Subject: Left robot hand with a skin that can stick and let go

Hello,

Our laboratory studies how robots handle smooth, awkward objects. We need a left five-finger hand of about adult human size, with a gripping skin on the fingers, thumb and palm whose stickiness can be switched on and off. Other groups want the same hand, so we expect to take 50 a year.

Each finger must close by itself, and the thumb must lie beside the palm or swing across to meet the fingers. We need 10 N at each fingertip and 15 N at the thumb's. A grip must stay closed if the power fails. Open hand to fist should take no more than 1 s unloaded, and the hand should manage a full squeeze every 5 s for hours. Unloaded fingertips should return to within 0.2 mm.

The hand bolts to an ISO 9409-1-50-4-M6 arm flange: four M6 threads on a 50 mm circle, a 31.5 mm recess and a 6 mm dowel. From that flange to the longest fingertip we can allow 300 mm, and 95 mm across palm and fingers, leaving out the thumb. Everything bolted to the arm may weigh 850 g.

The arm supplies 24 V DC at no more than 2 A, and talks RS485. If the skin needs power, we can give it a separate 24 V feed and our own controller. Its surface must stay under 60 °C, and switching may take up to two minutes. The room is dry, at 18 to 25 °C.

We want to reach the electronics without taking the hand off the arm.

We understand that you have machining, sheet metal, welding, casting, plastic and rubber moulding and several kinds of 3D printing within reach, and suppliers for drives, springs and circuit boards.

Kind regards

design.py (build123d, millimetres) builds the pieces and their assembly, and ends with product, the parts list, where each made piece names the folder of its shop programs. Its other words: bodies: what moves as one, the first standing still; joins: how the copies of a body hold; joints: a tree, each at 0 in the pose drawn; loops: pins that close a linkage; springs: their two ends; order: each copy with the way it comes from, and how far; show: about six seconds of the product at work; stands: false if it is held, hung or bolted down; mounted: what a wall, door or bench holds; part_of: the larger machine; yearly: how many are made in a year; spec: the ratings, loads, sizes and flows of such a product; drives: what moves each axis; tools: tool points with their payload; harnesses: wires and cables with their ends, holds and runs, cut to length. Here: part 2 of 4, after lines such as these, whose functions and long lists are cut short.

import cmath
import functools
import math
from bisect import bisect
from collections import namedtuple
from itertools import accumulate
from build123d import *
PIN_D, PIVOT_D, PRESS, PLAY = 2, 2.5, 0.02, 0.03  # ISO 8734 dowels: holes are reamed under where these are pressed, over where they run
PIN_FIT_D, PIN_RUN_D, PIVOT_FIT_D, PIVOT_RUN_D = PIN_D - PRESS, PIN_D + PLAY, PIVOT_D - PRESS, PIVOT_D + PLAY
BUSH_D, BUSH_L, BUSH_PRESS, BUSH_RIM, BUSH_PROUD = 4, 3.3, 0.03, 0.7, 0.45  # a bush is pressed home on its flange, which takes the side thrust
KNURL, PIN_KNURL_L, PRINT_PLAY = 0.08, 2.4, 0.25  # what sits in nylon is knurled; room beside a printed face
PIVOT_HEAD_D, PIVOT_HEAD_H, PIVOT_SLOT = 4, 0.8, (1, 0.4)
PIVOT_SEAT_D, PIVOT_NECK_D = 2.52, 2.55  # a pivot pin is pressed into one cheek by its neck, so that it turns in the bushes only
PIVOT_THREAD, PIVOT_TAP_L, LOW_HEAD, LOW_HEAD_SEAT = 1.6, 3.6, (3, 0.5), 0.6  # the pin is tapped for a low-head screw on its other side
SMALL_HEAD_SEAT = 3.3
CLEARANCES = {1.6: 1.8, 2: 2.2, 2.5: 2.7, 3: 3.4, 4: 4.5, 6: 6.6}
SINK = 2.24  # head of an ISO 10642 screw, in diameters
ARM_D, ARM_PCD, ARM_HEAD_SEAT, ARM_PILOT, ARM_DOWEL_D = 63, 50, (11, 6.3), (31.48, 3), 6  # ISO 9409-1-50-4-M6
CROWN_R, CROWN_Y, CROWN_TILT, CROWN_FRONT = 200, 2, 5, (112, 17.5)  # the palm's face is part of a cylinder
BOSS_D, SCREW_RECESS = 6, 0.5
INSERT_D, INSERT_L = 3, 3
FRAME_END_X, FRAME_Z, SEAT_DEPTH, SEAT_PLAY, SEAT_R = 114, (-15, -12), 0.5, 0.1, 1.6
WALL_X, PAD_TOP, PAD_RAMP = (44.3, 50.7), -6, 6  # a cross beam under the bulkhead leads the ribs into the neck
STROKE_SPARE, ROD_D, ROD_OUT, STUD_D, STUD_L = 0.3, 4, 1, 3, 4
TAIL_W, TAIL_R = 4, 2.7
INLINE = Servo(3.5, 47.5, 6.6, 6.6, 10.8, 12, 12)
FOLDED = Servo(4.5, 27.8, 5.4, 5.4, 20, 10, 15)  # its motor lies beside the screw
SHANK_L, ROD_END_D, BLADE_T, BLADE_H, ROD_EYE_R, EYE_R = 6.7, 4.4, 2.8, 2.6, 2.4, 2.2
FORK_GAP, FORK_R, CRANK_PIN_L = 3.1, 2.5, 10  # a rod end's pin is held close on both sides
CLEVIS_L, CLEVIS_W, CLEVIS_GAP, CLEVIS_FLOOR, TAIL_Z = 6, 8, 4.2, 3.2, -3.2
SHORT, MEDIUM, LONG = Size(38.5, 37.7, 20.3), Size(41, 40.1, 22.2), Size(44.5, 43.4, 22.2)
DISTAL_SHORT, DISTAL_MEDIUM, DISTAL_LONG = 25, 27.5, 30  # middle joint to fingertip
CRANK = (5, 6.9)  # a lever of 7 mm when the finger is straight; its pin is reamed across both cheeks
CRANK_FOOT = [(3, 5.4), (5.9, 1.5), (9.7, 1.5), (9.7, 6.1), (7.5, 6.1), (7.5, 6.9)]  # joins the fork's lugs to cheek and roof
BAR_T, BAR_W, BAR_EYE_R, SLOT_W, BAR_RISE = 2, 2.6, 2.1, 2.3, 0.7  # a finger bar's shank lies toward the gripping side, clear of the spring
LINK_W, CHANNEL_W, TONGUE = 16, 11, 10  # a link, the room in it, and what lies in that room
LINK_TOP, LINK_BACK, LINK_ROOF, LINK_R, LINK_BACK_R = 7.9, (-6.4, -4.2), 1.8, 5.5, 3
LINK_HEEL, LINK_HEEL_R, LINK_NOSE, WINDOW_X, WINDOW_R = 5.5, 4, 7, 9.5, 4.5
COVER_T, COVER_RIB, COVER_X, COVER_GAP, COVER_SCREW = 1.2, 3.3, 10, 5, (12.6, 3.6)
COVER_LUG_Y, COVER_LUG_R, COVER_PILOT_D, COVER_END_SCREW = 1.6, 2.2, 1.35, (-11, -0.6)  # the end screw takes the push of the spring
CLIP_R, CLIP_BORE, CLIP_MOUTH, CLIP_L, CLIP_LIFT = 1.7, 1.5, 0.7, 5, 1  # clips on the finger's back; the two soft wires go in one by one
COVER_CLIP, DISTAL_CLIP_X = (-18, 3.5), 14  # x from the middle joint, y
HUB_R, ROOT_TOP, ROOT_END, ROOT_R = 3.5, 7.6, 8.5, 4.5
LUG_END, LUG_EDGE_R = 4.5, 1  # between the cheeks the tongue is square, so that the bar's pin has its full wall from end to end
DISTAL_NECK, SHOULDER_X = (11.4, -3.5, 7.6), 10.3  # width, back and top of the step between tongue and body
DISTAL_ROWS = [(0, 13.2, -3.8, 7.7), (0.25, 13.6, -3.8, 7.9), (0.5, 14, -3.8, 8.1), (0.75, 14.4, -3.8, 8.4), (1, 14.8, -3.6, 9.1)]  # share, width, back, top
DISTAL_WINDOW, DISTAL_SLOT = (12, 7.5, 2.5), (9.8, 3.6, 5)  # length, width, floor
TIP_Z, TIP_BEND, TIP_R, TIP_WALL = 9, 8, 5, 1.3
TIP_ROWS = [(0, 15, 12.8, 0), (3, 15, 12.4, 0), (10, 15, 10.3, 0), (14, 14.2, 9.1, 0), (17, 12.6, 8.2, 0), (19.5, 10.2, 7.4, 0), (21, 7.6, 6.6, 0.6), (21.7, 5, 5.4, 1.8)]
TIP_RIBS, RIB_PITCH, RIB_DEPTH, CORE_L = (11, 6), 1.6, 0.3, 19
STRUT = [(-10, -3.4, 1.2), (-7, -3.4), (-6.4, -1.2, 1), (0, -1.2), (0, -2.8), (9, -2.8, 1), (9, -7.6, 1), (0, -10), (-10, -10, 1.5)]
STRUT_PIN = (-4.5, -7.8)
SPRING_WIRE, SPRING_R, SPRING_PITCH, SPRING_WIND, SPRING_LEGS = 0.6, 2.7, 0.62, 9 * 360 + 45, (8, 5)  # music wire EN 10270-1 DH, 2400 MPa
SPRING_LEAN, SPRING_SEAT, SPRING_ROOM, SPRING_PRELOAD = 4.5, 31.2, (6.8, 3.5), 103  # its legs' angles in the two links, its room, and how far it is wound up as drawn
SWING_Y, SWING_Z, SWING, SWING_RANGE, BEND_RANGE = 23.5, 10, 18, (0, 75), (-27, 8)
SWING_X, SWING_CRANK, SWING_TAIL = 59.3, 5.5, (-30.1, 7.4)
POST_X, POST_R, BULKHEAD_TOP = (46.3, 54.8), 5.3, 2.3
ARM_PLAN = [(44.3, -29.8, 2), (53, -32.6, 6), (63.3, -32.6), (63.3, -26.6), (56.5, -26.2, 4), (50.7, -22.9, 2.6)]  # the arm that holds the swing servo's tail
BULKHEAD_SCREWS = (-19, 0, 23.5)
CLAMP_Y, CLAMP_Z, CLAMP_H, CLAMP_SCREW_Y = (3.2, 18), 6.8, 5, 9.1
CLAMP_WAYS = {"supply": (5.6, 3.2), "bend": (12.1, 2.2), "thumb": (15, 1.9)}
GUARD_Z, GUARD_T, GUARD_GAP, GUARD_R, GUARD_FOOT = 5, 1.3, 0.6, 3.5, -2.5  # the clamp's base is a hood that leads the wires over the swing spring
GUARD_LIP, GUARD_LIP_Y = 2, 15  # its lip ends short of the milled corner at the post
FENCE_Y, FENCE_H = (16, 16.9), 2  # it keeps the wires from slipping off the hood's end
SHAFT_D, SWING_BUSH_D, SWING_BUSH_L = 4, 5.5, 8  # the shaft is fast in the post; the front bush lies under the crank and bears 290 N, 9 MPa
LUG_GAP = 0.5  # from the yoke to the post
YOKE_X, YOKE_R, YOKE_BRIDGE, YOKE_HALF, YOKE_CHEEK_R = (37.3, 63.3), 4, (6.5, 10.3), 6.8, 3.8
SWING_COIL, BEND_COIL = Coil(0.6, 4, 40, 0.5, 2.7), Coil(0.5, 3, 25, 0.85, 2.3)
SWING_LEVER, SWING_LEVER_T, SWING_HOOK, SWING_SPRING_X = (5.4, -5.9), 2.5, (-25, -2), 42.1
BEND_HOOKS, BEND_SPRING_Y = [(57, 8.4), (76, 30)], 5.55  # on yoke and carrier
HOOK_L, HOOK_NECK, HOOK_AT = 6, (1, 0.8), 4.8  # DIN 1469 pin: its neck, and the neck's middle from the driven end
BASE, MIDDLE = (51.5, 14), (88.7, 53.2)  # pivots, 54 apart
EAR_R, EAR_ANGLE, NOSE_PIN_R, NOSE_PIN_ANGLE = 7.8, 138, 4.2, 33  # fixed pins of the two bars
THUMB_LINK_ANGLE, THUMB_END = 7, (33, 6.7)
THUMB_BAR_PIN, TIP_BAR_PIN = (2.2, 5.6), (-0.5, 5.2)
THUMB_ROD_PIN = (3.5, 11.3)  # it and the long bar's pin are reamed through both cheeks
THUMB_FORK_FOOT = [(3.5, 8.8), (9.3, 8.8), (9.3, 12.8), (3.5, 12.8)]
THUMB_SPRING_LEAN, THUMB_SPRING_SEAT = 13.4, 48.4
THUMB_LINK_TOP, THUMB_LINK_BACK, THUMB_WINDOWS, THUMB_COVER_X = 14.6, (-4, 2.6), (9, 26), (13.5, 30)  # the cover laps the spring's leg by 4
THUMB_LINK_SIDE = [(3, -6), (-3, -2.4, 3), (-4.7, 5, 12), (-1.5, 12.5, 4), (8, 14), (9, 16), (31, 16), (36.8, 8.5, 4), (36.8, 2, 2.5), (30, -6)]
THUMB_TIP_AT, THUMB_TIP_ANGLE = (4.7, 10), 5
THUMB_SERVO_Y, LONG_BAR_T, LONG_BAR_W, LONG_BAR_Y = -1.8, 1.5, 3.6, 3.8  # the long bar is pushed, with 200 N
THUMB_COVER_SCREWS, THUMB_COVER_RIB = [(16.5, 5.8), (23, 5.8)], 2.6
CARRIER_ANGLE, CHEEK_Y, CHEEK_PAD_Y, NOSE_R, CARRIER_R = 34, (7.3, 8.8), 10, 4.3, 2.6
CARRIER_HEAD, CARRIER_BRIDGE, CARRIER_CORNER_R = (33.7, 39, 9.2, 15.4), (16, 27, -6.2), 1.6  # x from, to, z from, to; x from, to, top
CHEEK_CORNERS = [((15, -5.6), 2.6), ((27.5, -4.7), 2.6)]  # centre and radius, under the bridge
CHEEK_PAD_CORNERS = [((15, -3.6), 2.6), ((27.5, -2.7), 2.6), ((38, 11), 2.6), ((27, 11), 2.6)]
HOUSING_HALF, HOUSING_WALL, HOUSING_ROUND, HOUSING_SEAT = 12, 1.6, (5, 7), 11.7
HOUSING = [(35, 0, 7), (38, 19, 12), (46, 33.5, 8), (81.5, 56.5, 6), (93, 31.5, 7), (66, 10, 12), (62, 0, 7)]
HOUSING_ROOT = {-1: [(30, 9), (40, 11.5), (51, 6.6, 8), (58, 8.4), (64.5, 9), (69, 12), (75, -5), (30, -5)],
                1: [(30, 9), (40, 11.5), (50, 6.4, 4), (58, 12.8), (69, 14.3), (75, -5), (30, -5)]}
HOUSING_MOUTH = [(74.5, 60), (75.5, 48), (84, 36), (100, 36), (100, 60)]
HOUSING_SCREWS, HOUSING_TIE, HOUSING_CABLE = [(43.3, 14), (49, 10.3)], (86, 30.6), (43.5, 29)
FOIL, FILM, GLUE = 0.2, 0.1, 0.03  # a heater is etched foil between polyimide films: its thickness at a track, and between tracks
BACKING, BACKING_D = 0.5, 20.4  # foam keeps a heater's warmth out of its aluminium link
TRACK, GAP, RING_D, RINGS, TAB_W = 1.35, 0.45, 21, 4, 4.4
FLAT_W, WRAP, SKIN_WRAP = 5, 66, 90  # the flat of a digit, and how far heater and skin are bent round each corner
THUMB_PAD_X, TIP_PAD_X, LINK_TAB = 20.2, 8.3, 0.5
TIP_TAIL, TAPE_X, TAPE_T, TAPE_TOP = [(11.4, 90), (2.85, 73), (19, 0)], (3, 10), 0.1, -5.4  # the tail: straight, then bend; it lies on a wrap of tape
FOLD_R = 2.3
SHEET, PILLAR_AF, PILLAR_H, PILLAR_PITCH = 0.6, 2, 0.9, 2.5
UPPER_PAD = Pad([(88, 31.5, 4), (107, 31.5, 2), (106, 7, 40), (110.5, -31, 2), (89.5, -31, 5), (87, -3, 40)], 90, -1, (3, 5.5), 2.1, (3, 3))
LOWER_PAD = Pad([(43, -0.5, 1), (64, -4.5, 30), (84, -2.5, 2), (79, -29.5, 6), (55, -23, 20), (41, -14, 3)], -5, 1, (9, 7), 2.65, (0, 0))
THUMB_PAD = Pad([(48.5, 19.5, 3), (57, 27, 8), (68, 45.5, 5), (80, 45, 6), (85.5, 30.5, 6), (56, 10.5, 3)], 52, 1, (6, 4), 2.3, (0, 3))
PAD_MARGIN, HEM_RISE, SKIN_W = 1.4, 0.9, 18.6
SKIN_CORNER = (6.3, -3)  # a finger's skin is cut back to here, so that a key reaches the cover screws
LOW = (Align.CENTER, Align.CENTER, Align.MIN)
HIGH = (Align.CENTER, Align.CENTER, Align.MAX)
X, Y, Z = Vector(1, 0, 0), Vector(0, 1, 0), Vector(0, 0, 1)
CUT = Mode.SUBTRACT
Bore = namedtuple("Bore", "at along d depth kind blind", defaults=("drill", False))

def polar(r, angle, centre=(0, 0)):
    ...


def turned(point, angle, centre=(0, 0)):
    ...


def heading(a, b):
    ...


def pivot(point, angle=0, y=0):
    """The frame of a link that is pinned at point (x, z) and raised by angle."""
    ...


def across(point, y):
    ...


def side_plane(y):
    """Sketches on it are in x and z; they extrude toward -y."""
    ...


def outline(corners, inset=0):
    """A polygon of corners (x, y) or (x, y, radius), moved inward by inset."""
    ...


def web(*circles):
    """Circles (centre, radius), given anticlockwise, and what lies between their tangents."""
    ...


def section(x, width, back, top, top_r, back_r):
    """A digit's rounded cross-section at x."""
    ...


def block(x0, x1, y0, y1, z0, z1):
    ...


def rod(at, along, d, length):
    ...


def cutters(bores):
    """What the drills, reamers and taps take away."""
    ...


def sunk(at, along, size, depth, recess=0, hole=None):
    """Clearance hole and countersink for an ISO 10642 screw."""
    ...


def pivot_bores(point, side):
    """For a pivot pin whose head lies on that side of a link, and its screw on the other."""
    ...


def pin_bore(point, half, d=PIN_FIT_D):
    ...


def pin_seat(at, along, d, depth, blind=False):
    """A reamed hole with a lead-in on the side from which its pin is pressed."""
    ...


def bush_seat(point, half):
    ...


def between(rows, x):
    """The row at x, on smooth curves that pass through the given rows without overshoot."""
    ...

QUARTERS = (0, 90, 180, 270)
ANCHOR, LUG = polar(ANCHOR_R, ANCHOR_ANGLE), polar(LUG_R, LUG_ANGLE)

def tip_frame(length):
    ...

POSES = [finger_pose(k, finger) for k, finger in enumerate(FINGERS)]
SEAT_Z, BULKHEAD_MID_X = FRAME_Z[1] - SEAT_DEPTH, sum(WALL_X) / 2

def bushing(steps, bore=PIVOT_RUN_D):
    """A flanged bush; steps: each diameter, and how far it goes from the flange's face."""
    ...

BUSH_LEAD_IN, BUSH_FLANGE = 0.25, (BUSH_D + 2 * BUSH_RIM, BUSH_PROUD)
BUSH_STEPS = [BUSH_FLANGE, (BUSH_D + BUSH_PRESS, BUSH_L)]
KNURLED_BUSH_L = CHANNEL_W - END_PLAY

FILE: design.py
KNURLED_BUSH_STEPS = [(BUSH_FLANGE[0], (KNURLED_BUSH_L - TONGUE) / 2), (BUSH_D + KNURL, (KNURLED_BUSH_L - SPRING_ROOM[0]) / 2), (BUSH_D + BUSH_PRESS, KNURLED_BUSH_L)]
PIVOT_L, PIVOT_NECK_L = LINK_W - LOW_HEAD_SEAT, (LINK_W - CHANNEL_W) / 2 - 0.05
PIVOT_TAP = Bore((0, 0, PIVOT_L), -Z, PIVOT_THREAD, PIVOT_TAP_L, "tap", True)


def make_bush():
    return bushing(BUSH_STEPS)


def make_knurled_bush():
    return bushing(KNURLED_BUSH_STEPS)


def make_pivot_pin():
    """It is fast in a link's cheeks, and its screw tightens on its end. The top of its slotted head is at the origin."""
    with BuildPart() as pin:
        for d, length in ((PIVOT_HEAD_D, PIVOT_HEAD_H), (PIVOT_NECK_D, PIVOT_NECK_L), (PIVOT_D, PIVOT_L)):
            Cylinder(d / 2, length, align=LOW)
        chamfer(pin.edges().sort_by(Axis.Z)[-1], 0.1)
        Box(2 * PIVOT_HEAD_D, *PIVOT_SLOT, align=LOW, mode=CUT)
        add(cutters([PIVOT_TAP]), mode=CUT)
    return pin.part


def link_back(length, x):
    return LINK_BACK[0] + (LINK_BACK[1] - LINK_BACK[0]) * (x + LINK_HEEL + 1) / (length + LINK_HEEL + LINK_NOSE + 2)


def windows(rear, front):
    """The two openings in a link's gripping face, seen from that side."""
    half = CHANNEL_W / 2
    return [outline([(-20, -half), (rear, -half, WINDOW_R), (rear, half, WINDOW_R), (-20, half)]),
            outline([(front, -half, WINDOW_R), (70, -half), (70, half), (front, half, WINDOW_R)])]


COVER_SCREW_Y = CHANNEL_W / 2 + 0.8


def cover_screws(length):
    """Their places on a proximal link, each with its side."""
    return [(COVER_SCREW, -1), (COVER_SCREW, 1), ((length + COVER_END_SCREW[0], COVER_END_SCREW[1]), 1)]


def cover_bores(screws):
    return [Bore(across(at, s * LINK_W / 2), -s * Y, *size) for at, s in screws for size in ((SMALL_HEAD_SEAT, LINK_W / 2 - COVER_SCREW_Y, "counterbore"), (CLEARANCES[1.6], 3))]


def cover_lugs(screws, d):
    """From a link's cheek inward, as far as the bar lets them."""
    return [rod(across(at, s * COVER_LUG_Y), s * Y, d, CHANNEL_W / 2 - COVER_LUG_Y) for at, s in screws]


def fork(pin, foot, y=0):
    """Two lugs in a link's channel, for a rod end at y."""
    with BuildPart(mode=Mode.PRIVATE) as lugs:
        with BuildSketch(Plane.XZ):
            add(outline(foot))
            with Locations(pin):
                Circle(FORK_R)
        extrude(amount=CHANNEL_W / 2, both=True)
        add(block(-20, 20, y - FORK_GAP / 2, y + FORK_GAP / 2, -20, 20), mode=CUT)
    return lugs.solids()


def proximal_bores(length):
    return [*pivot_bores((0, 0), 1), *pivot_bores((length, 0), -1), pin_bore(CRANK, LINK_W / 2, PIVOT_FIT_D), *cover_bores(cover_screws(length))]


def proximal_link(length):
    gap = FORK_GAP / 2
    side = [(-LINK_HEEL, -7, 5), (length + LINK_NOSE - 2.5, -7), (length + LINK_NOSE, 1, 1.5), (length + 0.5, LINK_TOP - 0.7), (length + 0.5, LINK_TOP + 1),
            (WINDOW_X, LINK_TOP + 1), (CRANK[0] - 2, LINK_TOP - 1.5, 8), (-LINK_HEEL, 5, 4.5)]
    with BuildPart() as link:
        loft([section(x, LINK_W, link_back(length, x), LINK_TOP, r, LINK_BACK_R)
              for x, r in ((-LINK_HEEL - 1, LINK_HEEL_R), (WINDOW_X + 1, LINK_R), (length + LINK_NOSE + 1, LINK_R))], ruled=True)
        extrude(Plane.XZ * outline(side), amount=LINK_W, both=True, mode=Mode.INTERSECT)
        add(block(-20, 70, -CHANNEL_W / 2, CHANNEL_W / 2, -20, LINK_TOP - LINK_ROOF), mode=CUT)
        for window in [*windows(CRANK[0], length - WINDOW_X), outline([(0, -gap), (WINDOW_X, -gap, 1.5), (WINDOW_X, gap, 1.5), (0, gap)])]:
            extrude(window, amount=20, mode=CUT)
        add(fork(CRANK, CRANK_FOOT))
        add(cutters(proximal_bores(length)), mode=CUT)
    return link.part


def make_short_proximal_link():
    return proximal_link(SHORT.proximal)


def make_proximal_link():
    return proximal_link(MEDIUM.proximal)


def make_long_proximal_link():
    return proximal_link(LONG.proximal)


def lead_clip(at):
    """It hangs under a link's back, round a pair of wires that run along x."""
    with BuildPart(mode=Mode.PRIVATE) as clip:
        with BuildSketch(Plane(origin=at, x_dir=Y, z_dir=X)):
            Circle(CLIP_R)
            Rectangle(2 * CLIP_R, CLIP_R, align=(Align.CENTER, Align.MIN))
            Circle(CLIP_BORE / 2, mode=CUT)
            Rectangle(CLIP_MOUTH, 2 * CLIP_R, align=(Align.CENTER, Align.MAX), mode=CUT)
        extrude(amount=CLIP_L / 2, both=True)
    return clip.part


def cover_clip(length):
    x, y = length + COVER_CLIP[0], COVER_CLIP[1]
    return (x, y, link_back(length, x) - CLIP_LIFT)


def link_cover(length):
    x0, x1, screws, half = COVER_X, length - COVER_GAP, cover_screws(length), CHANNEL_W / 2 - PRINT_PLAY
    z0, z1, lug, (x, z) = link_back(length, x0), link_back(length, x1), 2 * COVER_SCREW[0] - COVER_X, screws[-1][0]
    side = [(x0, z0), (x1, z1), (x1, z1 + COVER_T), (lug, link_back(length, lug) + COVER_T), (lug, COVER_SCREW[1]), (x0, COVER_SCREW[1])]
    way = [(x0 - 1, z0 - 1), (x0 + 3, z0 - 1), (x0 + 3, link_back(length, x0 + 3) + COVER_T), (x1, z1 + COVER_T), (x1, LINK_TOP), (x0 - 1, LINK_TOP)]
    with BuildPart() as cover:
        extrude(Plane.XZ * outline(side), amount=half, both=True)
        extrude(Plane.XZ * outline(way), amount=COVER_LUG_Y, both=True, mode=CUT)  # the bar passes between the lugs
        add([*cover_lugs(screws, 2 * COVER_LUG_R), block(x - COVER_LUG_R, x + COVER_LUG_R, COVER_LUG_Y, half, z1 + COVER_T / 2, z)])
        for y in (half, COVER_T - half):  # ribs
            extrude(side_plane(y) * outline([(x0, z0), (x1, z1), (x1, z1 + COVER_RIB), (x0, z0 + COVER_RIB)]), amount=COVER_T)
        add(cover_lugs(screws, COVER_PILOT_D), mode=CUT)
        add(lead_clip(cover_clip(length)))
    return cover.part


def make_short_link_cover():
    return link_cover(SHORT.proximal)


def make_link_cover():
    return link_cover(MEDIUM.proximal)


def make_long_link_cover():
    return link_cover(LONG.proximal)


def bar_outline(length, width, rise):
    with BuildSketch(mode=Mode.PRIVATE) as sketch:
        with Locations((0, 0), (length, 0)):
            Circle(BAR_EYE_R)
        with Locations((0, rise)):
            Rectangle(length, width, align=(Align.MIN, Align.CENTER))
        fillet(sketch.vertices().filter_by(lambda v: abs(abs(v.Y - rise) - width / 2) < 0.01), 3)
    return sketch.sketch


def bar(length, thickness=BAR_T, width=BAR_W, rise=BAR_RISE):
    with BuildPart() as link:
        extrude(bar_outline(length, width, rise), amount=thickness)
        with Locations((0, 0), (length, 0)):
            Hole(PIN_RUN_D / 2)
    return link.part


def make_short_finger_bar():
    return bar(SHORT.bar)


def make_finger_bar():
    return bar(MEDIUM.bar)


def make_long_finger_bar():
    return bar(LONG.bar)


SPRING_L = SPRING_PITCH * SPRING_WIND / 360


def make_finger_spring():
    """A torsion spring about z. It opens a digit's last joint with 11 to 25 N mm (520 to 1200 MPa), which keeps every pin on one side of its play against the digit's weight."""
    with BuildPart() as spring:
        with BuildLine() as path:
            coil = Helix(SPRING_PITCH, SPRING_L, SPRING_R, center=(0, 0, -SPRING_L / 2))
            leg = Line(coil @ 0 - (coil % 0) * SPRING_LEGS[0], coil @ 0)
            Line(coil @ 1, coil @ 1 + (coil % 1) * SPRING_LEGS[1])
        with BuildSketch(Plane(origin=leg @ 0, z_dir=coil % 0)):
            Circle(SPRING_WIRE / 2)
        sweep(path=path.wire())
    return spring.part


def spring_room(seat):
    """What a nylon link leaves open for the spring, whose short leg lies at that angle."""
    (width, r), floor, leg = SPRING_ROOM, SPRING_R + SPRING_WIRE / 2, SPRING_LEGS[1] + 1
    with BuildPart(mode=Mode.PRIVATE) as room:
        with BuildSketch(Plane.XZ):
            Circle(r)
            Polygon((-2 * r, -2 * r), (r / 2, -2 * r), (r / 2, 0), (0, r), (-2 * r, r), align=None)
            Polygon(*[turned(p, seat) for p in ((0, -floor), (leg, -floor), (leg, 2 - floor))], (0, r), align=None)
        extrude(amount=width / 2, both=True)
    return room.part


DISTAL_CLIP = (DISTAL_CLIP_X, 0, DISTAL_ROWS[1][2] - CLIP_LIFT)


def strut_pin(length):
    return turned(STRUT_PIN, TIP_BEND, (length, TIP_Z))


def distal_bores(length):
    return [pin_bore((0, 0), TONGUE / 2, BUSH_D), pin_bore(LUG, TONGUE / 2), pin_bore(strut_pin(length), DISTAL_ROWS[-1][1] / 2)]


def distal_link(length):
    end, (window, window_w, window_floor), (slot, slot_w, slot_floor) = length + 3, DISTAL_WINDOW, DISTAL_SLOT
    with BuildPart() as link:
        loft([section(x, TONGUE, -HUB_R, ROOT_TOP, r, 1.5) for x, r in ((-HUB_R - 1, LUG_EDGE_R), (LUG_END, LUG_EDGE_R), (ROOT_END, ROOT_R))], ruled=True)
        extrude(Plane.XZ * web(((0, 0), HUB_R - 0.1), ((ROOT_END + 2, 0), HUB_R - 0.3), ((ROOT_END + 2, 6), 3), (LUG, 2.6)), amount=TONGUE, both=True, mode=Mode.INTERSECT)
        extrude(section(ROOT_END, *DISTAL_NECK, 5.2, 4), amount=SHOULDER_X - ROOT_END)
        loft([section(SHOULDER_X + share * (end - SHOULDER_X), width, back, top, 5.2, 4) for share, width, back, top in DISTAL_ROWS])
        add(lead_clip(DISTAL_CLIP))
        add(tip_frame(length) * block(0, 10, -10, 10, -20, 5), mode=CUT)
        add(spring_room(SPRING_SEAT), mode=CUT)
        add(block(-5, 7, -BAR_T / 2 - PRINT_PLAY, BAR_T / 2 + PRINT_PLAY, -1, 10), mode=CUT)
        with BuildSketch(Plane.XY.offset(slot_floor)):
            with Locations((slot - 2, 0)):
                SlotOverall(4, slot_w)
        extrude(amount=10, mode=CUT)
        with BuildSketch(Plane.XY.offset(window_floor)):
            with Locations((length, 0)):
                SlotOverall(2 * window, window_w)
        extrude(amount=10, mode=CUT)
        extrude(tip_frame(length) * (Plane.XZ * outline(STRUT, -PRINT_PLAY)), amount=(BAR_T + PRINT_PLAY) / 2, both=True, mode=CUT)
        add(cutters(distal_bores(length)), mode=CUT)
    return link.part


def make_short_distal_link():
    return distal_link(DISTAL_SHORT)


def make_distal_link():
    return distal_link(DISTAL_MEDIUM)


def make_long_distal_link():
    return distal_link(DISTAL_LONG)


def make_tip_strut():
    with BuildPart() as strut:
        extrude(outline(STRUT), amount=BAR_T)
        with Locations(STRUT_PIN):
            Hole(PIN_FIT_D / 2)
    return strut.part


def tip_section(x, inset=0):
    _, width, depth, drop = between(TIP_ROWS, x)
    top_r = min(TIP_R, (depth - drop) * 0.55, width / 2 - 0.3)
    back_r = min(depth - drop - top_r - 0.3, 4.5, width / 2 - 0.3)
    return section(x, width - 2 * inset, inset - depth, -drop - inset, top_r - inset, back_r - inset)


def core_sections():
    return [tip_section(x, TIP_WALL) for x in [row[0] for row in TIP_ROWS if row[0] < CORE_L] + [CORE_L]]


def make_tip_core():
    with BuildPart() as core:
        loft(core_sections(), ruled=True)
        extrude(Plane.XZ * outline(STRUT, -PRINT_PLAY / 2), amount=(BAR_T + PRINT_PLAY) / 2, both=True, mode=CUT)
    return core.part


def tip_body():
    first, count = TIP_RIBS
    ribbed = [(first + k * RIB_PITCH / 2, RIB_DEPTH * (k % 2)) for k in range(2 * count + 1)]
    stations = [(r[0], 0) for r in TIP_ROWS if r[0] < first] + ribbed + [(r[0], 0) for r in TIP_ROWS if r[0] > ribbed[-1][0]]
    with BuildPart() as body:
        loft([tip_section(*station) for station in stations], ruled=True)
    return body.part


def make_tip_cover():
    with BuildPart() as cover:
        add(tip_body())
        loft(core_sections(), ruled=True, mode=CUT)
    return cover.part


# ================================================================ thumb
THUMB = Pos(0, SWING_Y, SWING_Z) * Rot(SWING - 90, 0, 0)
OVER = Rot(180, 0, 0)  # the thumb's links grip toward its swing axis


def on_thumb_link(point):
    return turned((point[0], -point[1]), THUMB_LINK_ANGLE, MIDDLE)


END, ROD_PIN, BAR_PIN = on_thumb_link(THUMB_END), on_thumb_link(THUMB_ROD_PIN), on_thumb_link(THUMB_BAR_PIN)
EAR, NOSE_PIN = polar(EAR_R, EAR_ANGLE, BASE), polar(NOSE_PIN_R, NOSE_PIN_ANGLE, MIDDLE)
END_PIN = turned((TIP_BAR_PIN[0], -TIP_BAR_PIN[1]), -THUMB_TIP_ANGLE, END)
LONG_BAR, END_BAR = math.dist(EAR, BAR_PIN), math.dist(NOSE_PIN, END_PIN)
THUMB_LINK, THUMB_TIP_LINK = THUMB * pivot(MIDDLE, THUMB_LINK_ANGLE) * OVER, THUMB * pivot(END, -THUMB_TIP_ANGLE) * OVER
THUMB_TIP = THUMB_TIP_LINK * pivot(THUMB_TIP_AT)
BEND_CASE, BEND_ROD = (THUMB * pivot(at, heading(BASE, ROD_PIN), THUMB_SERVO_Y) for at in (BASE, ROD_PIN))
SWING_PIN = turned((SWING_CRANK, SWING_CRANK), SWING, (SWING_Y, SWING_Z))
SWING_CASE, SWING_ROD = (Pos(SWING_X, 0, 0) * Rot(0, 0, 90) * pivot(at, heading(SWING_TAIL, SWING_PIN)) for at in (SWING_TAIL, SWING_PIN))

SWING_HOOKS = [Vector(SWING_SPRING_X, *SWING_HOOK), (THUMB * Pos(SWING_SPRING_X, *SWING_LEVER)).position]

FORK_X = (SWING_X - CLEVIS_W / 2, SWING_X + CLEVIS_W / 2)

BULKHEAD_BORES = [
    *pin_seat((POST_X[1], SWING_Y, SWING_Z), -X, SHAFT_D - PRESS, POST_X[1] - POST_X[0]), *pin_seat((FORK_X[1], *SWING_TAIL), -X, PIVOT_FIT_D, CLEVIS_W),
    Bore((WALL_X[0], *SWING_HOOK), X, PIN_D, SWING_SPRING_X + HOOK_AT - WALL_X[0], blind=True),
    Bore((BULKHEAD_MID_X, CLAMP_SCREW_Y, GUARD_Z), -Z, 2, 4, "tap", True),
    *(Bore((BULKHEAD_MID_X, y, PAD_TOP), Z, 3, BULKHEAD_TOP - PAD_TOP, "tap", y > CLAMP_Y[0]) for y in BULKHEAD_SCREWS),
]


def make_thumb_bulkhead():
    """It carries the swing shaft at one end and the swing servo's tail at the other."""
    (y, z), r = SWING_TAIL, FORK_R
    near, far, top = SWING_Y - POST_R, SWING_Y + POST_R, SWING_Z + POST_R
    with BuildPart() as bulkhead:
        extrude(Plane.XY.offset(PAD_TOP) * outline([(WALL_X[1], far), (WALL_X[0], far), *ARM_PLAN]), amount=BULKHEAD_TOP - PAD_TOP)
        add(block(*WALL_X, CLAMP_Y[0], far, BULKHEAD_TOP, GUARD_Z))
        extrude(Plane.YZ.offset(POST_X[0]) * outline([(near, BULKHEAD_TOP), (far, BULKHEAD_TOP), (far, top, POST_R), (near, top, 1)]), amount=POST_X[1] - POST_X[0])
        with BuildSketch(Plane.YZ.offset(FORK_X[0])):
            with Locations(SWING_TAIL):
                Circle(r)
                Rectangle(2 * r, z - BULKHEAD_TOP, align=(Align.CENTER, Align.MAX))
        extrude(amount=CLEVIS_W)
        with Locations((SWING_X, y, z)):
            Box(CLEVIS_GAP, 4 * r, 2 * CLEVIS_FLOOR, mode=CUT)
        add(cutters(BULKHEAD_BORES), mode=CUT)
    return bulkhead.part


SWING_BUSH_STEPS = [(SWING_BUSH_D + 2 * BUSH_RIM, BUSH_PROUD), (SWING_BUSH_D + BUSH_PRESS, SWING_BUSH_L)]


def make_swing_bush():
    return bushing(SWING_BUSH_STEPS, SHAFT_D + PLAY)


def make_spring_guard():
    """It lies on the bulkhead under the cable clamp; a lip over the bulkhead's edge keeps it square."""
    rear, front, apron, roof = WALL_X[0], WALL_X[1] + SEAT_PLAY, SWING_SPRING_X - SWING_COIL.d / 2 - GUARD_GAP, CLAMP_Z - GUARD_T
    hood = lambda proud, end: outline([(end, roof), (end, CLAMP_Z + proud), (apron - GUARD_T - proud, CLAMP_Z + proud, GUARD_R + proud),
                                       (apron - GUARD_T - proud, GUARD_FOOT, 1), (apron, GUARD_FOOT), (apron, roof, GUARD_R - GUARD_T)])
    base = [(rear, GUARD_Z), (front, GUARD_Z), (front, GUARD_Z - GUARD_LIP), (front + GUARD_T, GUARD_Z - GUARD_LIP), (front + GUARD_T, CLAMP_Z, 1), (rear, CLAMP_Z)]
    with BuildPart() as guard:
        add(block(*WALL_X, *CLAMP_Y, GUARD_Z, CLAMP_Z))
        extrude(side_plane(GUARD_LIP_Y) * outline(base), amount=GUARD_LIP_Y - CLAMP_Y[0])
        extrude(side_plane(FENCE_Y[1]) * hood(0, rear), amount=FENCE_Y[1] - CLAMP_Y[0])
        extrude(side_plane(FENCE_Y[1]) * hood(FENCE_H, rear - 2 * PRINT_PLAY), amount=FENCE_Y[1] - FENCE_Y[0])
        with Locations((BULKHEAD_MID_X, CLAMP_SCREW_Y, CLAMP_Z)):
            Hole(CLEARANCES[2] / 2)
    return guard.part


def make_cable_clamp():
    with BuildPart() as clamp:
        with BuildSketch(Plane.YZ.offset(WALL_X[0])):
            add(outline([(CLAMP_Y[0], 0), (CLAMP_Y[1], 0), (CLAMP_Y[1], CLAMP_H, 1.5), (CLAMP_Y[0], CLAMP_H, 1.5)]))
            for y, d in CLAMP_WAYS.values():
                with Locations((y, 0)):
                    SlotOverall(2 * d, d, rotation=90, mode=CUT)
        extrude(amount=WALL_X[1] - WALL_X[0])
        with Locations((BULKHEAD_MID_X, CLAMP_SCREW_Y, CLAMP_H)):
            Hole(CLEARANCES[2] / 2)
    return clamp.part


BAR_SLOT_R, LUG_FACES = YOKE_CHEEK_R + 0.8, (POST_X[0] - LUG_GAP, POST_X[1] + LUG_GAP)
YOKE_BORES = [
    Bore((YOKE_X[0], 0, 0), X, SWING_BUSH_D, YOKE_X[1] - YOKE_X[0], "ream"),
    *pin_seat((YOKE_X[1], -SWING_CRANK, SWING_CRANK), -X, PIVOT_FIT_D, YOKE_X[1] - LUG_FACES[1], blind=True),
    *bush_seat(BASE, YOKE_HALF), Bore(across(EAR, YOKE_HALF), -Y, PIN_FIT_D, YOKE_HALF, "ream"),
    Bore((YOKE_X[0], *SWING_LEVER), X, PIN_D, SWING_LEVER_T), Bore(across(BEND_HOOKS[0], YOKE_R), -Y, PIN_D, YOKE_R + HOOK_AT - BEND_SPRING_Y, blind=True),
]


def make_thumb_yoke():
    (rear, front), (low, high), eye = LUG_FACES, YOKE_BRIDGE, SWING_CRANK - ROD_EYE_R - 0.3
    slot = (SWING_X - FORK_GAP / 2, SWING_X + FORK_GAP / 2)
    with BuildPart() as yoke:
        with BuildSketch(Plane.YZ.offset(YOKE_X[0])):
            Circle(YOKE_R)
            Rectangle(2 * YOKE_R, high, align=(Align.CENTER, Align.MIN))
        extrude(amount=rear - YOKE_X[0])
        extrude(Plane.YZ.offset(YOKE_X[0]) * web(((0, 0), YOKE_R), (SWING_LEVER, EYE_R)), amount=SWING_LEVER_T)
        extrude(Plane.YZ.offset(front) * web(((0, 0), YOKE_R), ((0, SWING_CRANK + FORK_R - YOKE_R), YOKE_R), ((-SWING_CRANK, SWING_CRANK), FORK_R)), amount=YOKE_X[1] - front)
        add([block(rear, front, -YOKE_R, YOKE_R, low, high), block(front, SWING_X, -YOKE_R, YOKE_R, 0, high)])
        with BuildSketch(Plane.XZ):  # cheeks of the bend pivot
            with Locations(BASE):
                Circle(YOKE_CHEEK_R)
                Rectangle(2 * YOKE_CHEEK_R, BASE[1] - low, align=(Align.CENTER, Align.MAX))
        extrude(amount=YOKE_HALF, both=True)
        extrude(side_plane(YOKE_HALF) * web((BASE, YOKE_CHEEK_R), (EAR, EYE_R)), amount=YOKE_HALF)
        add(block(30, 70, THUMB_SERVO_Y - CLEVIS_GAP / 2, THUMB_SERVO_Y + CLEVIS_GAP / 2, high, 30), mode=CUT)
        add(pivot(BASE, EAR_ANGLE) * block(BAR_SLOT_R, 20, LONG_BAR_Y - 0.1, LONG_BAR_Y + LONG_BAR_T + 0.1, -6, 6), mode=CUT)
        add([block(*slot, -10, -YOKE_R, -10, 20), block(*slot, -10, -eye, eye - 0.5, 20)], mode=CUT)
        add(cutters(YOKE_BORES), mode=CUT)
    return yoke.part


def on_carrier(point):
    return turned((point[0] - BASE[0], point[1] - BASE[1]), -CARRIER_ANGLE)


NOSE, NOSE_FAR, NOSE_SLOT, NOSE_SLOT_ANGLE = on_carrier(MIDDLE), LONG_BAR_Y - 0.2, -NOSE_R + 1, NOSE_PIN_ANGLE - CARRIER_ANGLE
CARRIER_BORES = [*pin_seat((0, CHEEK_PAD_Y, 0), -Y, PIVOT_FIT_D, 2 * CHEEK_PAD_Y), *bush_seat(NOSE, TONGUE / 2),
                 *(Bore(across(on_carrier(at), s * CHEEK_PAD_Y), -s * Y, 2, CHEEK_PAD_Y - CHEEK_Y[0], "tap") for at in HOUSING_SCREWS for s in (-1, 1)),
                 Bore(across(on_carrier(BEND_HOOKS[1]), CHEEK_PAD_Y), -Y, PIN_D, CHEEK_PAD_Y - CHEEK_Y[0]),
                 Bore(across(on_carrier(NOSE_PIN), NOSE_FAR), -Y, PIN_FIT_D, NOSE_FAR + TONGUE / 2, "ream")]


def make_thumb_carrier():
    (rear, front, low, high), (x0, x1, top), (inner, outer) = CARRIER_HEAD, CARRIER_BRIDGE, CHEEK_Y
    root, r = [(on_carrier(at), 2.4) for at in HOUSING_SCREWS], (high - low) / 2
    with BuildPart() as carrier:
        extrude(Plane.XZ * web(*root, *CHEEK_CORNERS, ((front, low + r), r), ((x1, low + r), r)), amount=outer, both=True)
        extrude(Plane.XZ * web(*root, *CHEEK_PAD_CORNERS), amount=CHEEK_PAD_Y, both=True)
        for a, b, z, depth in ((-20, rear, top, 30), (-20, x0, low, -30), (x1, 60, low, -30)):  # room for the servo, and the openings behind and before the bridge
            with BuildSketch(Plane((a, 0, z))):
                RectangleRounded(b - a, 2 * inner, CARRIER_CORNER_R, align=(Align.MIN, Align.CENTER))
            extrude(amount=depth, mode=CUT)
        with BuildSketch(side_plane(NOSE_FAR)) as nose:
            add(web((NOSE, NOSE_R), (on_carrier(NOSE_PIN), EYE_R)))
            Polygon((front, low), (NOSE[0], low), (NOSE[0], high), (front, high), align=None)
            fillet(nose.vertices().filter_by(lambda v: front + 1 < v.X < NOSE[0]), CARRIER_R)
        extrude(amount=NOSE_FAR + TONGUE / 2)
        add(rod(across(NOSE, 0), Y, 6.4, TONGUE / 2))
        add(pivot(NOSE, NOSE_SLOT_ANGLE) * block(NOSE_SLOT, 20, -SLOT_W / 2, SLOT_W / 2, -10, 10), mode=CUT)
        add(cutters(CARRIER_BORES), mode=CUT)
    return carrier.part


def make_thumb_bar():
    return bar(LONG_BAR, LONG_BAR_T, LONG_BAR_W, rise=0)


def make_thumb_end_bar():
    return bar(END_BAR, rise=0)


def housing_sections(side, wall):
    """Outlines of a housing half, from where its rounded edge begins to its flat face."""
    (wide, deep), turns = HOUSING_ROUND, (0, 16, 32, 48, 64, 80)
    return [side_plane(side * (HOUSING_HALF - deep + (deep - wall) * math.sin(math.radians(t)) / math.sin(math.radians(turns[-1]))))
            * outline(HOUSING, wide - (wide - wall) * math.cos(math.radians(t))) for t in turns]


def housing_body(side, wall):
    sections = housing_sections(side, wall)
    with BuildPart() as body:
        loft(sections)
        extrude(sections[0], amount=HOUSING_HALF - HOUSING_ROUND[1], dir=-side * Y)
    return body.part


TIE_SEAT_Y = -5


def thumb_housing(side):
    with BuildPart() as half:
        add(housing_body(side, 0))
        add(housing_body(side, HOUSING_WALL), mode=CUT)
        for at in HOUSING_SCREWS:
            add(rod(across(at, side * CHEEK_PAD_Y), side * Y, 4.8, 1))
        add([rod(across(HOUSING_TIE, 0), side * Y, 5, 8), rod(across(HOUSING_TIE, side * 4.3), side * Y, BOSS_D, 6.2)])
        extrude(Plane.XZ * outline(HOUSING_ROOT[side]), amount=20, both=True, mode=CUT)
        extrude(Plane.XZ * outline(HOUSING_MOUTH), amount=LINK_W / 2 + 0.4, both=True, mode=CUT)
        add(block(30, 42, -YOKE_R - 0.8, YOKE_R + 0.8, 0, 19), mode=CUT)  # the heel clears the yoke
        add(block(POST_X[1], YOKE_X[1] + 4, -8.4, 8.4, 0, 10.8), mode=CUT)  # and the root its crank
        add(rod(across(polar(-3, 150, HOUSING_CABLE), 0), Vector(across(polar(1, 150), 0)), 4.5, 8), mode=CUT)
        add(cutters(b for at in HOUSING_SCREWS for b in sunk(across(at, side * HOUSING_SEAT), -side * Y, 2, 3, 1)), mode=CUT)
        if side < 0:
            add([rod(across(HOUSING_TIE, 0), -Y, CLEARANCES[2], 6), rod(across(HOUSING_TIE, TIE_SEAT_Y), -Y, 4.2, 10)], mode=CUT)
        else:
            add([rod(across(HOUSING_TIE, 0), Y, INSERT_D, INSERT_L), rod(across(HOUSING_TIE, 0), Y, 2.4, INSERT_L + 2)], mode=CUT)
    return half.part


def make_thumb_housing():
    return thumb_housing(-1)


def make_thumb_housing_back():
    return thumb_housing(1)


THUMB_LINK_X, THUMB_LID_SCREWS = (-5, 38), [(at, -1) for at in THUMB_COVER_SCREWS]
THUMB_LINK_BORES = [*pivot_bores((0, 0), -1), *pivot_bores(THUMB_END, -1), pin_bore(THUMB_ROD_PIN, LINK_W / 2, PIVOT_FIT_D),
                    pin_bore(THUMB_BAR_PIN, LINK_W / 2), *cover_bores(THUMB_LID_SCREWS)]


def thumb_back(x):
    return THUMB_LINK_BACK[0] + (THUMB_LINK_BACK[1] - THUMB_LINK_BACK[0]) * (x - THUMB_LINK_X[0]) / (THUMB_LINK_X[1] - THUMB_LINK_X[0])


def make_thumb_link():
    with BuildPart() as link:
        loft([section(x, LINK_W, thumb_back(x), THUMB_LINK_TOP, LINK_R, LINK_BACK_R) for x in THUMB_LINK_X], ruled=True)
        extrude(Plane.XZ * outline(THUMB_LINK_SIDE), amount=LINK_W, both=True, mode=Mode.INTERSECT)
        add(block(-20, 70, -CHANNEL_W / 2, CHANNEL_W / 2, -20, THUMB_LINK_TOP - LINK_ROOF), mode=CUT)
        for window in windows(*THUMB_WINDOWS):
            extrude(window, amount=20, mode=CUT)
        add(fork(THUMB_ROD_PIN, THUMB_FORK_FOOT, -THUMB_SERVO_Y))
        add(cutters(THUMB_LINK_BORES), mode=CUT)
    return link.part


def make_thumb_link_cover():
    (x0, x1), (x, top), half = THUMB_COVER_X, THUMB_COVER_SCREWS[-1], CHANNEL_W / 2 - PRINT_PLAY
    z0, z1, lug = thumb_back(x0), thumb_back(x1), x + COVER_LUG_R
    with BuildPart() as cover:
        for height, width in ((COVER_T, 2 * half), (THUMB_COVER_RIB, COVER_T)):  # the floor, and a rib that keeps the spring's leg on it
            extrude(side_plane(half) * outline([(x0, z0), (x1, z1), (x1, z1 + height), (x0, z0 + height)]), amount=width)
        extrude(side_plane(-COVER_LUG_Y) * outline([(x0, z0), (lug, thumb_back(lug)), (lug, top), (x0, top)]), amount=half - COVER_LUG_Y)
        add(cover_lugs(THUMB_LID_SCREWS, 2 * COVER_LUG_R))
        add(cover_lugs(THUMB_LID_SCREWS, COVER_PILOT_D), mode=CUT)
    return cover.part


TIP_LINK_BORES = [pin_bore((0, 0), TONGUE / 2, BUSH_D), pin_bore(TIP_BAR_PIN, TONGUE / 2)]


def make_thumb_tip_link():
    x, z = THUMB_TIP_AT
    with BuildPart() as link:
        with BuildSketch(Plane.XZ):
            add(web(((0, 0), HUB_R - 0.2), (TIP_BAR_PIN, EYE_R)))
            add(outline([(0, 0.3 - HUB_R), (x, z - TIP_ROWS[0][2] + 0.3), (x, z - 1), (TIP_BAR_PIN[0], TIP_BAR_PIN[1] + 2)]))
        extrude(amount=TONGUE, both=True)
        extrude(section(-x, TONGUE, -8, z - 1.2, 5, 1), amount=3 * x, mode=Mode.INTERSECT)
        loft([pivot(THUMB_TIP_AT) * s for s in core_sections()], ruled=True)
        add(block(-10, 2, -BAR_T / 2 - PRINT_PLAY, BAR_T / 2 + PRINT_PLAY, -10, 20), mode=CUT)
        add(spring_room(THUMB_SPRING_SEAT), mode=CUT)
        add(cutters(TIP_LINK_BORES), mode=CUT)
    return link.part


# ================================================================ skin
RING_GAPS = [RING_D / 2 - k * (TRACK + GAP) + GAP / 2 for k in range(1, RINGS + 1)]


def ring_track(tail):
    """A digit's heater, flat: one track that winds in through one half and out through the other. Its two ends run to x = tail."""
    with BuildSketch(mode=Mode.PRIVATE) as track:
        Circle(RING_D / 2)
        Rectangle(tail, TAB_W, align=(Align.MIN, Align.CENTER))
        for k, r in enumerate(RING_GAPS):
            with BuildSketch(mode=CUT):
                Circle(r + GAP / 2)
                Circle(r - GAP / 2, mode=CUT)
                Rectangle(RING_D, 2 * TRACK + GAP, align=(Align.MIN if k % 2 else Align.MAX, Align.CENTER), mode=CUT)
        with Locations((-TRACK, 0)):
            Rectangle(tail + RING_D, GAP, align=(Align.MIN, Align.CENTER), mode=CUT)
        with Locations((-RING_GAPS[-1], 0)):
            Rectangle(RING_D, GAP, align=(Align.MAX, Align.CENTER), mode=CUT)
    return track.sketch


def wrapped(x, s, r, lift, wrap=WRAP):
    """The plane that touches a digit of corner radius r, lift above its face and s round from its middle."""
    run = max(abs(s) - FLAT_W / 2, 0)
    turn = min(run / (r + lift), math.radians(wrap))
    straight, side = run - turn * (r + lift), math.copysign(1, s)
    y = min(abs(s), FLAT_W / 2) + (r + lift) * math.sin(turn) + straight * math.cos(turn)
    return Plane(origin=(x, side * y, (r + lift) * math.cos(turn) - r - straight * math.sin(turn)), x_dir=X, z_dir=(0, side * math.sin(turn), math.cos(turn)))


def band(r, low, high, reach, wrap=WRAP):
    """Section of a layer round a digit, from low to high above its face; reach: how far it goes on straight at either side."""
    with BuildSketch(mode=Mode.PRIVATE) as sketch:
        with Locations((0, low)):
            Rectangle(FLAT_W, high - low, align=(Align.CENTER, Align.MIN))
        for side, straight in zip((-1, 1), reach):
            at = lambda lift, turn: polar(r + lift, 90 - side * turn, (side * FLAT_W / 2, -r))
            beyond = lambda lift: polar(straight, 90 - side * (90 + wrap), at(lift, wrap))
            with BuildLine():
                for lift in (low, high):
                    ThreePointArc(at(lift, 0), at(lift, wrap / 2), at(lift, wrap))
                Polyline(at(low, wrap), beyond(low), beyond(high), at(high, wrap))
                Line(at(low, 0), at(high, 0))
            make_face()
    return Plane.YZ * sketch.sketch


def wrap_round(flat, r, low, high):
    """The solids of a flat sketch laid round a digit: its middle, and a wing on each corner."""
    lift, layer = (low + high) / 2, Solid.extrude(band(r, low, high, (5, 5)).face().moved(Pos(-30, 0, 0)), X * 60)
    strip = lambda y0, y1: (flat & Face.make_rect(100, y1 - y0, Plane((0, (y0 + y1) / 2, 0)))).faces()
    solids = [Solid.extrude(face.moved(Pos(0, 0, low)), Z * (high - low)) for face in strip(-FLAT_W / 2, FLAT_W / 2)]
    view = wrapped(0, FLAT_W / 2 + (r + lift) * math.radians(WRAP / 2), r, lift).offset(2)
    seen = lambda p: view.from_local_coords(tuple(view.to_local_coords(wrapped(p.X, p.Y, r, lift).origin))[:2])
    for face in strip(FLAT_W / 2 - 0.4, 30):
        edges = [Edge.make_spline([seen(edge @ (k / 16)) for k in range(17)]) for edge in face.outer_wire().edges()]
        wing = Solid.extrude(Face(Wire(edges)), view.z_dir * -8) & layer
        for solid in (wing & block(-30, 30, FLAT_W / 2, 30, -30, 30)).solids():
            solids += [solid, solid.mirror(Plane.XZ)]
    return solids


PAD_LIFT = GLUE + BACKING
PAD_R = LINK_R + PAD_LIFT


def make_link_backing():
    with BuildPart() as backing:
        add(wrap_round(Face(Wire.make_circle(BACKING_D / 2)), PAD_R, -BACKING, 0))
    return backing.part


def ring_heater(r, tail):
    """The track on its film, round a digit of corner radius r."""
    with BuildPart() as heater:
        add(wrap_round(Face(Wire.make_circle((RING_D - TRACK) / 2)), r, GLUE + (FOIL - FILM) / 2, GLUE + (FOIL + FILM) / 2))
        add(wrap_round(ring_track(tail), r, GLUE, GLUE + FOIL))
        add(block(RING_D / 2 - TRACK, tail, -GAP, GAP, GLUE + (FOIL - FILM) / 2, GLUE + (FOIL + FILM) / 2))
    return heater.part


def make_link_heater():
    return ring_heater(PAD_R, RING_D / 2 + LINK_TAB)


def tip_tail():
    """The middle line of a fingertip heater's tail, in x and z: round the tip and back along the nail's side."""
    at, way, edges = (TIP_TAIL[0][0], GLUE + FOIL / 2), 0, []
    for (_, turn), (straight, _) in zip(TIP_TAIL, TIP_TAIL[1:]):
        centre = polar(FOLD_R + FOIL / 2, way - 90, at)
        arc = [polar(FOLD_R + FOIL / 2, way + 90 - turn * k / 2, centre) for k in range(3)]
        way -= turn
        at = polar(straight, way, arc[-1])
        edges += [Edge.make_three_point_arc(*(across(p, 0) for p in arc)), Edge.make_line(across(arc[-1], 0), across(at, 0))]
    return Wire(edges)


def make_tip_heater():
    with BuildPart() as heater:
        add(ring_heater(TIP_R, TIP_TAIL[0][0]))
        sweep(heater.faces().sort_by(Axis.X)[-1], path=tip_tail())
    return heater.part


def make_tip_tape():
    with BuildPart() as tape:
        loft([tip_section(x, -GLUE - TAPE_T) for x in TAPE_X])
        loft([tip_section(x, -GLUE) for x in TAPE_X], mode=CUT)
        add(block(*TAPE_X, -LINK_W, LINK_W, TAPE_TOP, 1), mode=CUT)
    return tape.part


def lattice(x0, x1, y0, y1):
    """Places of the pillars: a hexagonal grid about the origin."""
    rise = PILLAR_PITCH * math.sqrt(3) / 2
    spots = [((i + j % 2 / 2) * PILLAR_PITCH, j * rise) for j in range(-60, 61) for i in range(-60, 61)]
    return [(x, y) for x, y in spots if x0 <= x <= x1 and y0 <= y <= y1]


def pillars(planes):
    with BuildPart(mode=Mode.PRIVATE) as pillar:
        with BuildSketch(Plane.XY.offset(-SHEET / 2)):
            RegularPolygon(PILLAR_AF / 2, 6, major_radius=False, rotation=30)
        extrude(amount=PILLAR_H + SHEET / 2)
    return [pillar.part.solid().moved(plane.location) for plane in planes]


SKIN_LOW, SKIN_HIGH = 2 * GLUE + FOIL, 2 * GLUE + FOIL + SHEET


def link_skin(reach, rows):
    half = RING_D / 2 - 0.5
    with BuildPart() as skin:
        extrude(band(PAD_R, SKIN_LOW, SKIN_HIGH, reach, SKIN_WRAP), amount=half, both=True)
        add([block(-half, half, s * (LINK_W / 2 + GLUE), s * SKIN_W / 2, HEM_RISE - PAD_R, -PAD_R - hem) for s, hem in zip((-1, 1), reach)])  # hems, bonded to the link
        add(pillars(wrapped(x, s, PAD_R, SKIN_HIGH, SKIN_WRAP) for x, s in lattice(1.1 - half, half - 1.1, *rows)))
    return skin.part


def make_link_skin():
    with BuildPart() as skin:
        add(link_skin((1, 1), (-9, 9)))
        Box(2 * RING_D, SKIN_W, RING_D, mode=Mode.INTERSECT)  # it clears the next finger's
        add(block(SKIN_CORNER[0], RING_D, -RING_D, RING_D, SKIN_CORNER[1], -RING_D), mode=CUT)
    return skin.part


def make_thumb_link_skin():
    return link_skin((6, 1), (-18, 9))


def make_tip_skin():
    r = RING_D / 2
    with BuildPart() as skin:
        add(wrap_round(Face(Wire.make_circle(r)), TIP_R, SKIN_LOW, SKIN_HIGH))
        add(pillars(wrapped(x, s, TIP_R, SKIN_HIGH) for x, s in lattice(-r, r, -r, r) if math.hypot(x, s) < r - 1.3))
    return skin.part


def chord(face, x):
    """From where to where a flat face reaches in y, at x."""
    box = (face & Face.make_rect(0.02, 400, Plane((x, 0, 0)))).bounding_box()
    return box.min.Y, box.max.Y


def serpentine(pad):
    """A large pad's heater, flat, and the places and direction of its two solder tabs."""
    field = outline(pad.outline, PAD_MARGIN).face().rotate(Axis.Z, -pad.turn)
    box, pitch, up, r = field.bounding_box(), pad.pitch, pad.side, (pad.pitch + TRACK) / 2
    count = int((box.size.X - 0.5) / pitch / 2) * 2
    xs = [box.center().X + (k - (count - 1) / 2) * pitch for k in range(count)]
    rim = lambda x, way: chord(field, x)[way > 0]
    turns = [rim(x + pitch / 2, way) - way * r for k, x in enumerate(xs[:-1]) for way in [up if k % 2 else -up]]
    stops = [rim(xs[1], up) + up * pad.tabs[0], *turns, rim(xs[-2], up) + up * pad.tabs[1]]
    with BuildSketch(mode=Mode.PRIVATE) as track:
        for x, a, b in zip(xs, stops, stops[1:]):
            with Locations((x, (a + b) / 2)):
                Rectangle(TRACK, abs(b - a))
        for k, y in enumerate(turns):
            with BuildSketch():
                with Locations((xs[k] + pitch / 2, y)):
                    Circle(r)
                    Circle(r - TRACK, mode=CUT)
                    Rectangle(3 * pitch, 2 * pitch, align=(Align.CENTER, Align.MAX if (k % 2 == 1) == (up > 0) else Align.MIN), mode=CUT)
    tabs = [turned((x, y - up * 0.8), pad.turn) for x, y in ((xs[0], stops[0]), (xs[-1], stops[-1]))]
    return track.sketch.rotate(Axis.Z, pad.turn), tabs, pad.turn + 90 * up


def on_crown(x, y, lift):
    turn = math.asin((y - CROWN_Y) / CROWN_R)
    way = Vector(0, math.sin(turn), math.cos(turn))
    return Plane(origin=Vector(x, CROWN_Y, -CROWN_R) + way * (CROWN_R + lift), x_dir=X, z_dir=way)


def crown_layer(flat, low, high):
    with BuildPart() as layer:
        with BuildSketch(Plane.YZ):
            with Locations((CROWN_Y, -CROWN_R)):
                Circle(CROWN_R + high)
                Circle(CROWN_R + low, mode=CUT)
        extrude(amount=130)
        extrude(flat, amount=10, both=True, mode=Mode.INTERSECT)
    return layer.part


def pad_lattice(pad):
    field = outline(pad.outline, PAD_MARGIN + 0.8).face()
    box, ends = field.bounding_box(), field.rotate(Axis.Z, -pad.turn).bounding_box()
    return [spot for spot in lattice(box.min.X, box.max.X, box.min.Y, box.max.Y)
            if field.is_inside(spot) and ends.min.X + pad.bare[0] <= turned(spot, -pad.turn)[0] <= ends.max.X - pad.bare[1]]


def palm_skin(pad):
    with BuildPart() as skin:
        add(crown_layer(outline(pad.outline), SKIN_LOW, SKIN_HIGH))
        add(pillars(on_crown(x, y, SKIN_HIGH) for x, y in pad_lattice(pad)))
    return skin.part


def make_upper_palm_heater():
    return crown_layer(serpentine(UPPER_PAD)[0], GLUE, GLUE + FOIL)


def make_lower_palm_heater():
    return crown_layer(serpentine(LOWER_PAD)[0], GLUE, GLUE + FOIL)


def make_upper_palm_skin():
    return palm_skin(UPPER_PAD)


def make_lower_palm_skin():
    return palm_skin(LOWER_PAD)


def make_housing_heater():
    with BuildPart() as heater:
        extrude(serpentine(THUMB_PAD)[0], amount=FOIL, dir=Z)
    return heater.part


def make_housing_skin():
    with BuildPart() as skin:
        extrude(outline(THUMB_PAD.outline), amount=SHEET)
        add(pillars(Plane((x, y, SHEET)) for x, y in pad_lattice(THUMB_PAD)))
    return skin.part


# ================================================================ bought parts
NUT_D, NUT_L, GUIDE = 6, 3, 3  # the lead screw's nut, and the rod's guide in a servo's case


def servo_case(servo, flat=False):
    """The tail's eye is at the origin, and the rod comes out along x. flat: the motor lies beside the rod along the pin."""
    front, low = servo.tail + servo.length, -INLINE.height / 2
    with BuildPart() as case:
        add(block(servo.tail, front, -servo.left, servo.right, low, low + servo.height))
        fillet(case.edges().filter_by(Axis.X if servo is INLINE else Axis.Y), 2 if servo is INLINE else 2.6)
        if flat:
            chamfer(case.faces().filter_by(Axis.Y).edges(), 0.8)
            add(case.part.rotate(Axis.X, -90), mode=Mode.REPLACE)
        with BuildSketch(Plane.XZ):
            Circle(TAIL_R)
            Rectangle(servo.tail + 1, 2 * TAIL_R, align=(Align.MIN, Align.CENTER))
            Circle(PIVOT_RUN_D / 2, mode=CUT)
        extrude(amount=TAIL_W / 2, both=True)
        add([rod((front, 0, 0), -X, ROD_D + 0.06, GUIDE), rod((front - GUIDE, 0, 0), -X, NUT_D + 0.06, servo.stroke + NUT_L)], mode=CUT)
    return case.part


def make_finger_servo():
    return servo_case(INLINE)


def make_bend_servo():
    return servo_case(FOLDED)


def make_swing_servo():
    return servo_case(FOLDED, flat=True)


def make_servo_rod(servo):
    """In the frame of the rod end that is screwed onto it."""
    shoulder, length = -X * servo.rod_end, ROD_OUT + GUIDE + servo.stroke
    with BuildPart() as output:
        add([rod(shoulder, X, STUD_D, STUD_L), rod(shoulder, -X, ROD_D, length), rod(shoulder - X * length, -X, NUT_D, NUT_L)])
    return output.part


def make_dowel(d, length):
    with BuildPart() as pin:
        Cylinder(d / 2, length, align=LOW)
        chamfer(pin.edges().filter_by(GeomType.CIRCLE), d / 10)
    return pin.part


def make_lug_pin():
    with BuildPart() as pin:
        add(make_dowel(PIN_D, 8))
        add(rod((0, 0, PIN_D / 10), Z, PIN_FIT_D + KNURL, PIN_KNURL_L))
    return pin.part


def make_spring_pin():  # DIN 1469
    """The middle of its neck is at the origin, and it is driven toward -z."""
    with BuildPart() as pin:
        add(make_dowel(PIN_D + PRESS, HOOK_L).moved(Pos(0, 0, -HOOK_AT)))
        Cylinder(PIN_D, HOOK_NECK[1], mode=CUT)
        Cylinder(HOOK_NECK[0] / 2, HOOK_NECK[1])
    return pin.part


def make_extension_spring(coil, span):
    """Stretched along z between two spring pins that lie along x, the first at the origin."""
    r = (coil.d - coil.wire) / 2
    eye = r - (coil.wire + HOOK_NECK[0]) / 2
    with BuildPart() as spring:
        with BuildSketch(Plane.XY.offset(eye + r)):
            Circle(coil.d / 2)
            Circle(coil.d / 2 - coil.wire, mode=CUT)
        extrude(amount=span - 2 * (eye + r))
        for z, inward in ((eye, 1), (span - eye, -1)):
            with Locations((0, 0, z)):
                Torus(r, coil.wire / 2, rotation=(0, 90, 0))
                with Locations((0, 0, inward * (r + coil.wire / 2))):
                    Box(1.2 * coil.wire, 2 * r, coil.wire)
    return spring.part

def make_low_screw():
    with BuildPart() as screw:
        Cylinder(LOW_HEAD[0] / 2, LOW_HEAD[1], align=LOW)
        Cylinder(PIVOT_THREAD / 2, 3, align=HIGH)
        with BuildSketch(Plane.XY.offset(LOW_HEAD[1])):
            RegularPolygon(0.45, 6, major_radius=False)
        extrude(amount=-0.8, mode=CUT)
    return screw.part


def make_cap_screw(d, length):  # ISO 4762
    head, key = {1.6: (3, 1.5), 2: (3.8, 1.5), 2.5: (4.5, 2), 3: (5.5, 2.5), 4: (7, 3), 6: (10, 5)}[d]
    with BuildPart() as screw:
        Cylinder(head / 2, d, align=LOW)
        Cylinder(d / 2, length, align=HIGH)
        chamfer([screw.edges().sort_by(Axis.Z)[k] for k in (0, -1)], d / 10)
        with BuildSketch(Plane.XY.offset(d)):
            RegularPolygon(key / 2, 6, major_radius=False)
        extrude(amount=-0.55 * d, mode=CUT)
    return screw.part


def make_sunk_screw(d, length):  # ISO 10642
    with BuildPart() as screw:
        Cone(d / 2, SINK * d / 2, (SINK - 1) * d / 2, align=HIGH)
        Cylinder(d / 2, length, align=HIGH)
        chamfer(screw.edges().sort_by(Axis.Z)[0], d / 10)
        with BuildSketch():
            RegularPolygon({2: 1.3, 2.5: 1.5, 3: 2}[d] / 2, 6, major_radius=False)
        extrude(amount=-0.44 * d, mode=CUT)
    return screw.part


def make_ring(bore, d, length, align=LOW):
    """A washer or a heat-set insert."""
    with BuildPart() as ring:
        Cylinder(d / 2, length, align=align)
        Hole(bore / 2)
    return ring.part


SOCKET_CUPS, SOCKET_CUP_Z = [polar(2.7, 45 + a) for a in QUARTERS], -10


def make_wrist_socket():  # GX12, four pins
    with BuildPart() as socket:
        Cylinder(6, 9.5, align=LOW)
        Cylinder(6, 6.5, align=HIGH)
        Cylinder(7.5, 2, align=HIGH)
        with Locations((0, 0, 1)):
            Cylinder(4.8, 10, align=LOW, mode=CUT)
        with Locations(*[(*at, SOCKET_CUP_Z) for at in SOCKET_CUPS]):
            Cylinder(0.5, 17.5, align=LOW)
    return socket.part


def make_socket_nut():
    with BuildPart() as nut:
        with BuildSketch():
            RegularPolygon(7, 6, major_radius=False)
            Circle(6.04, mode=CUT)
        extrude(amount=2)
    return nut.part


# ================================================================ assembly
UP = Pos(0, 0, ARM_D / 2)
INDEX, MIDDLE_FINGER, RING, LITTLE = POSES
STAND = Pos(0, BAR_T / 2, 0) * Rot(90, 0, 0)  # a flat piece, stood up in a link's middle plane
HOUSING_FACE = THUMB * side_plane(-HOUSING_HALF).location
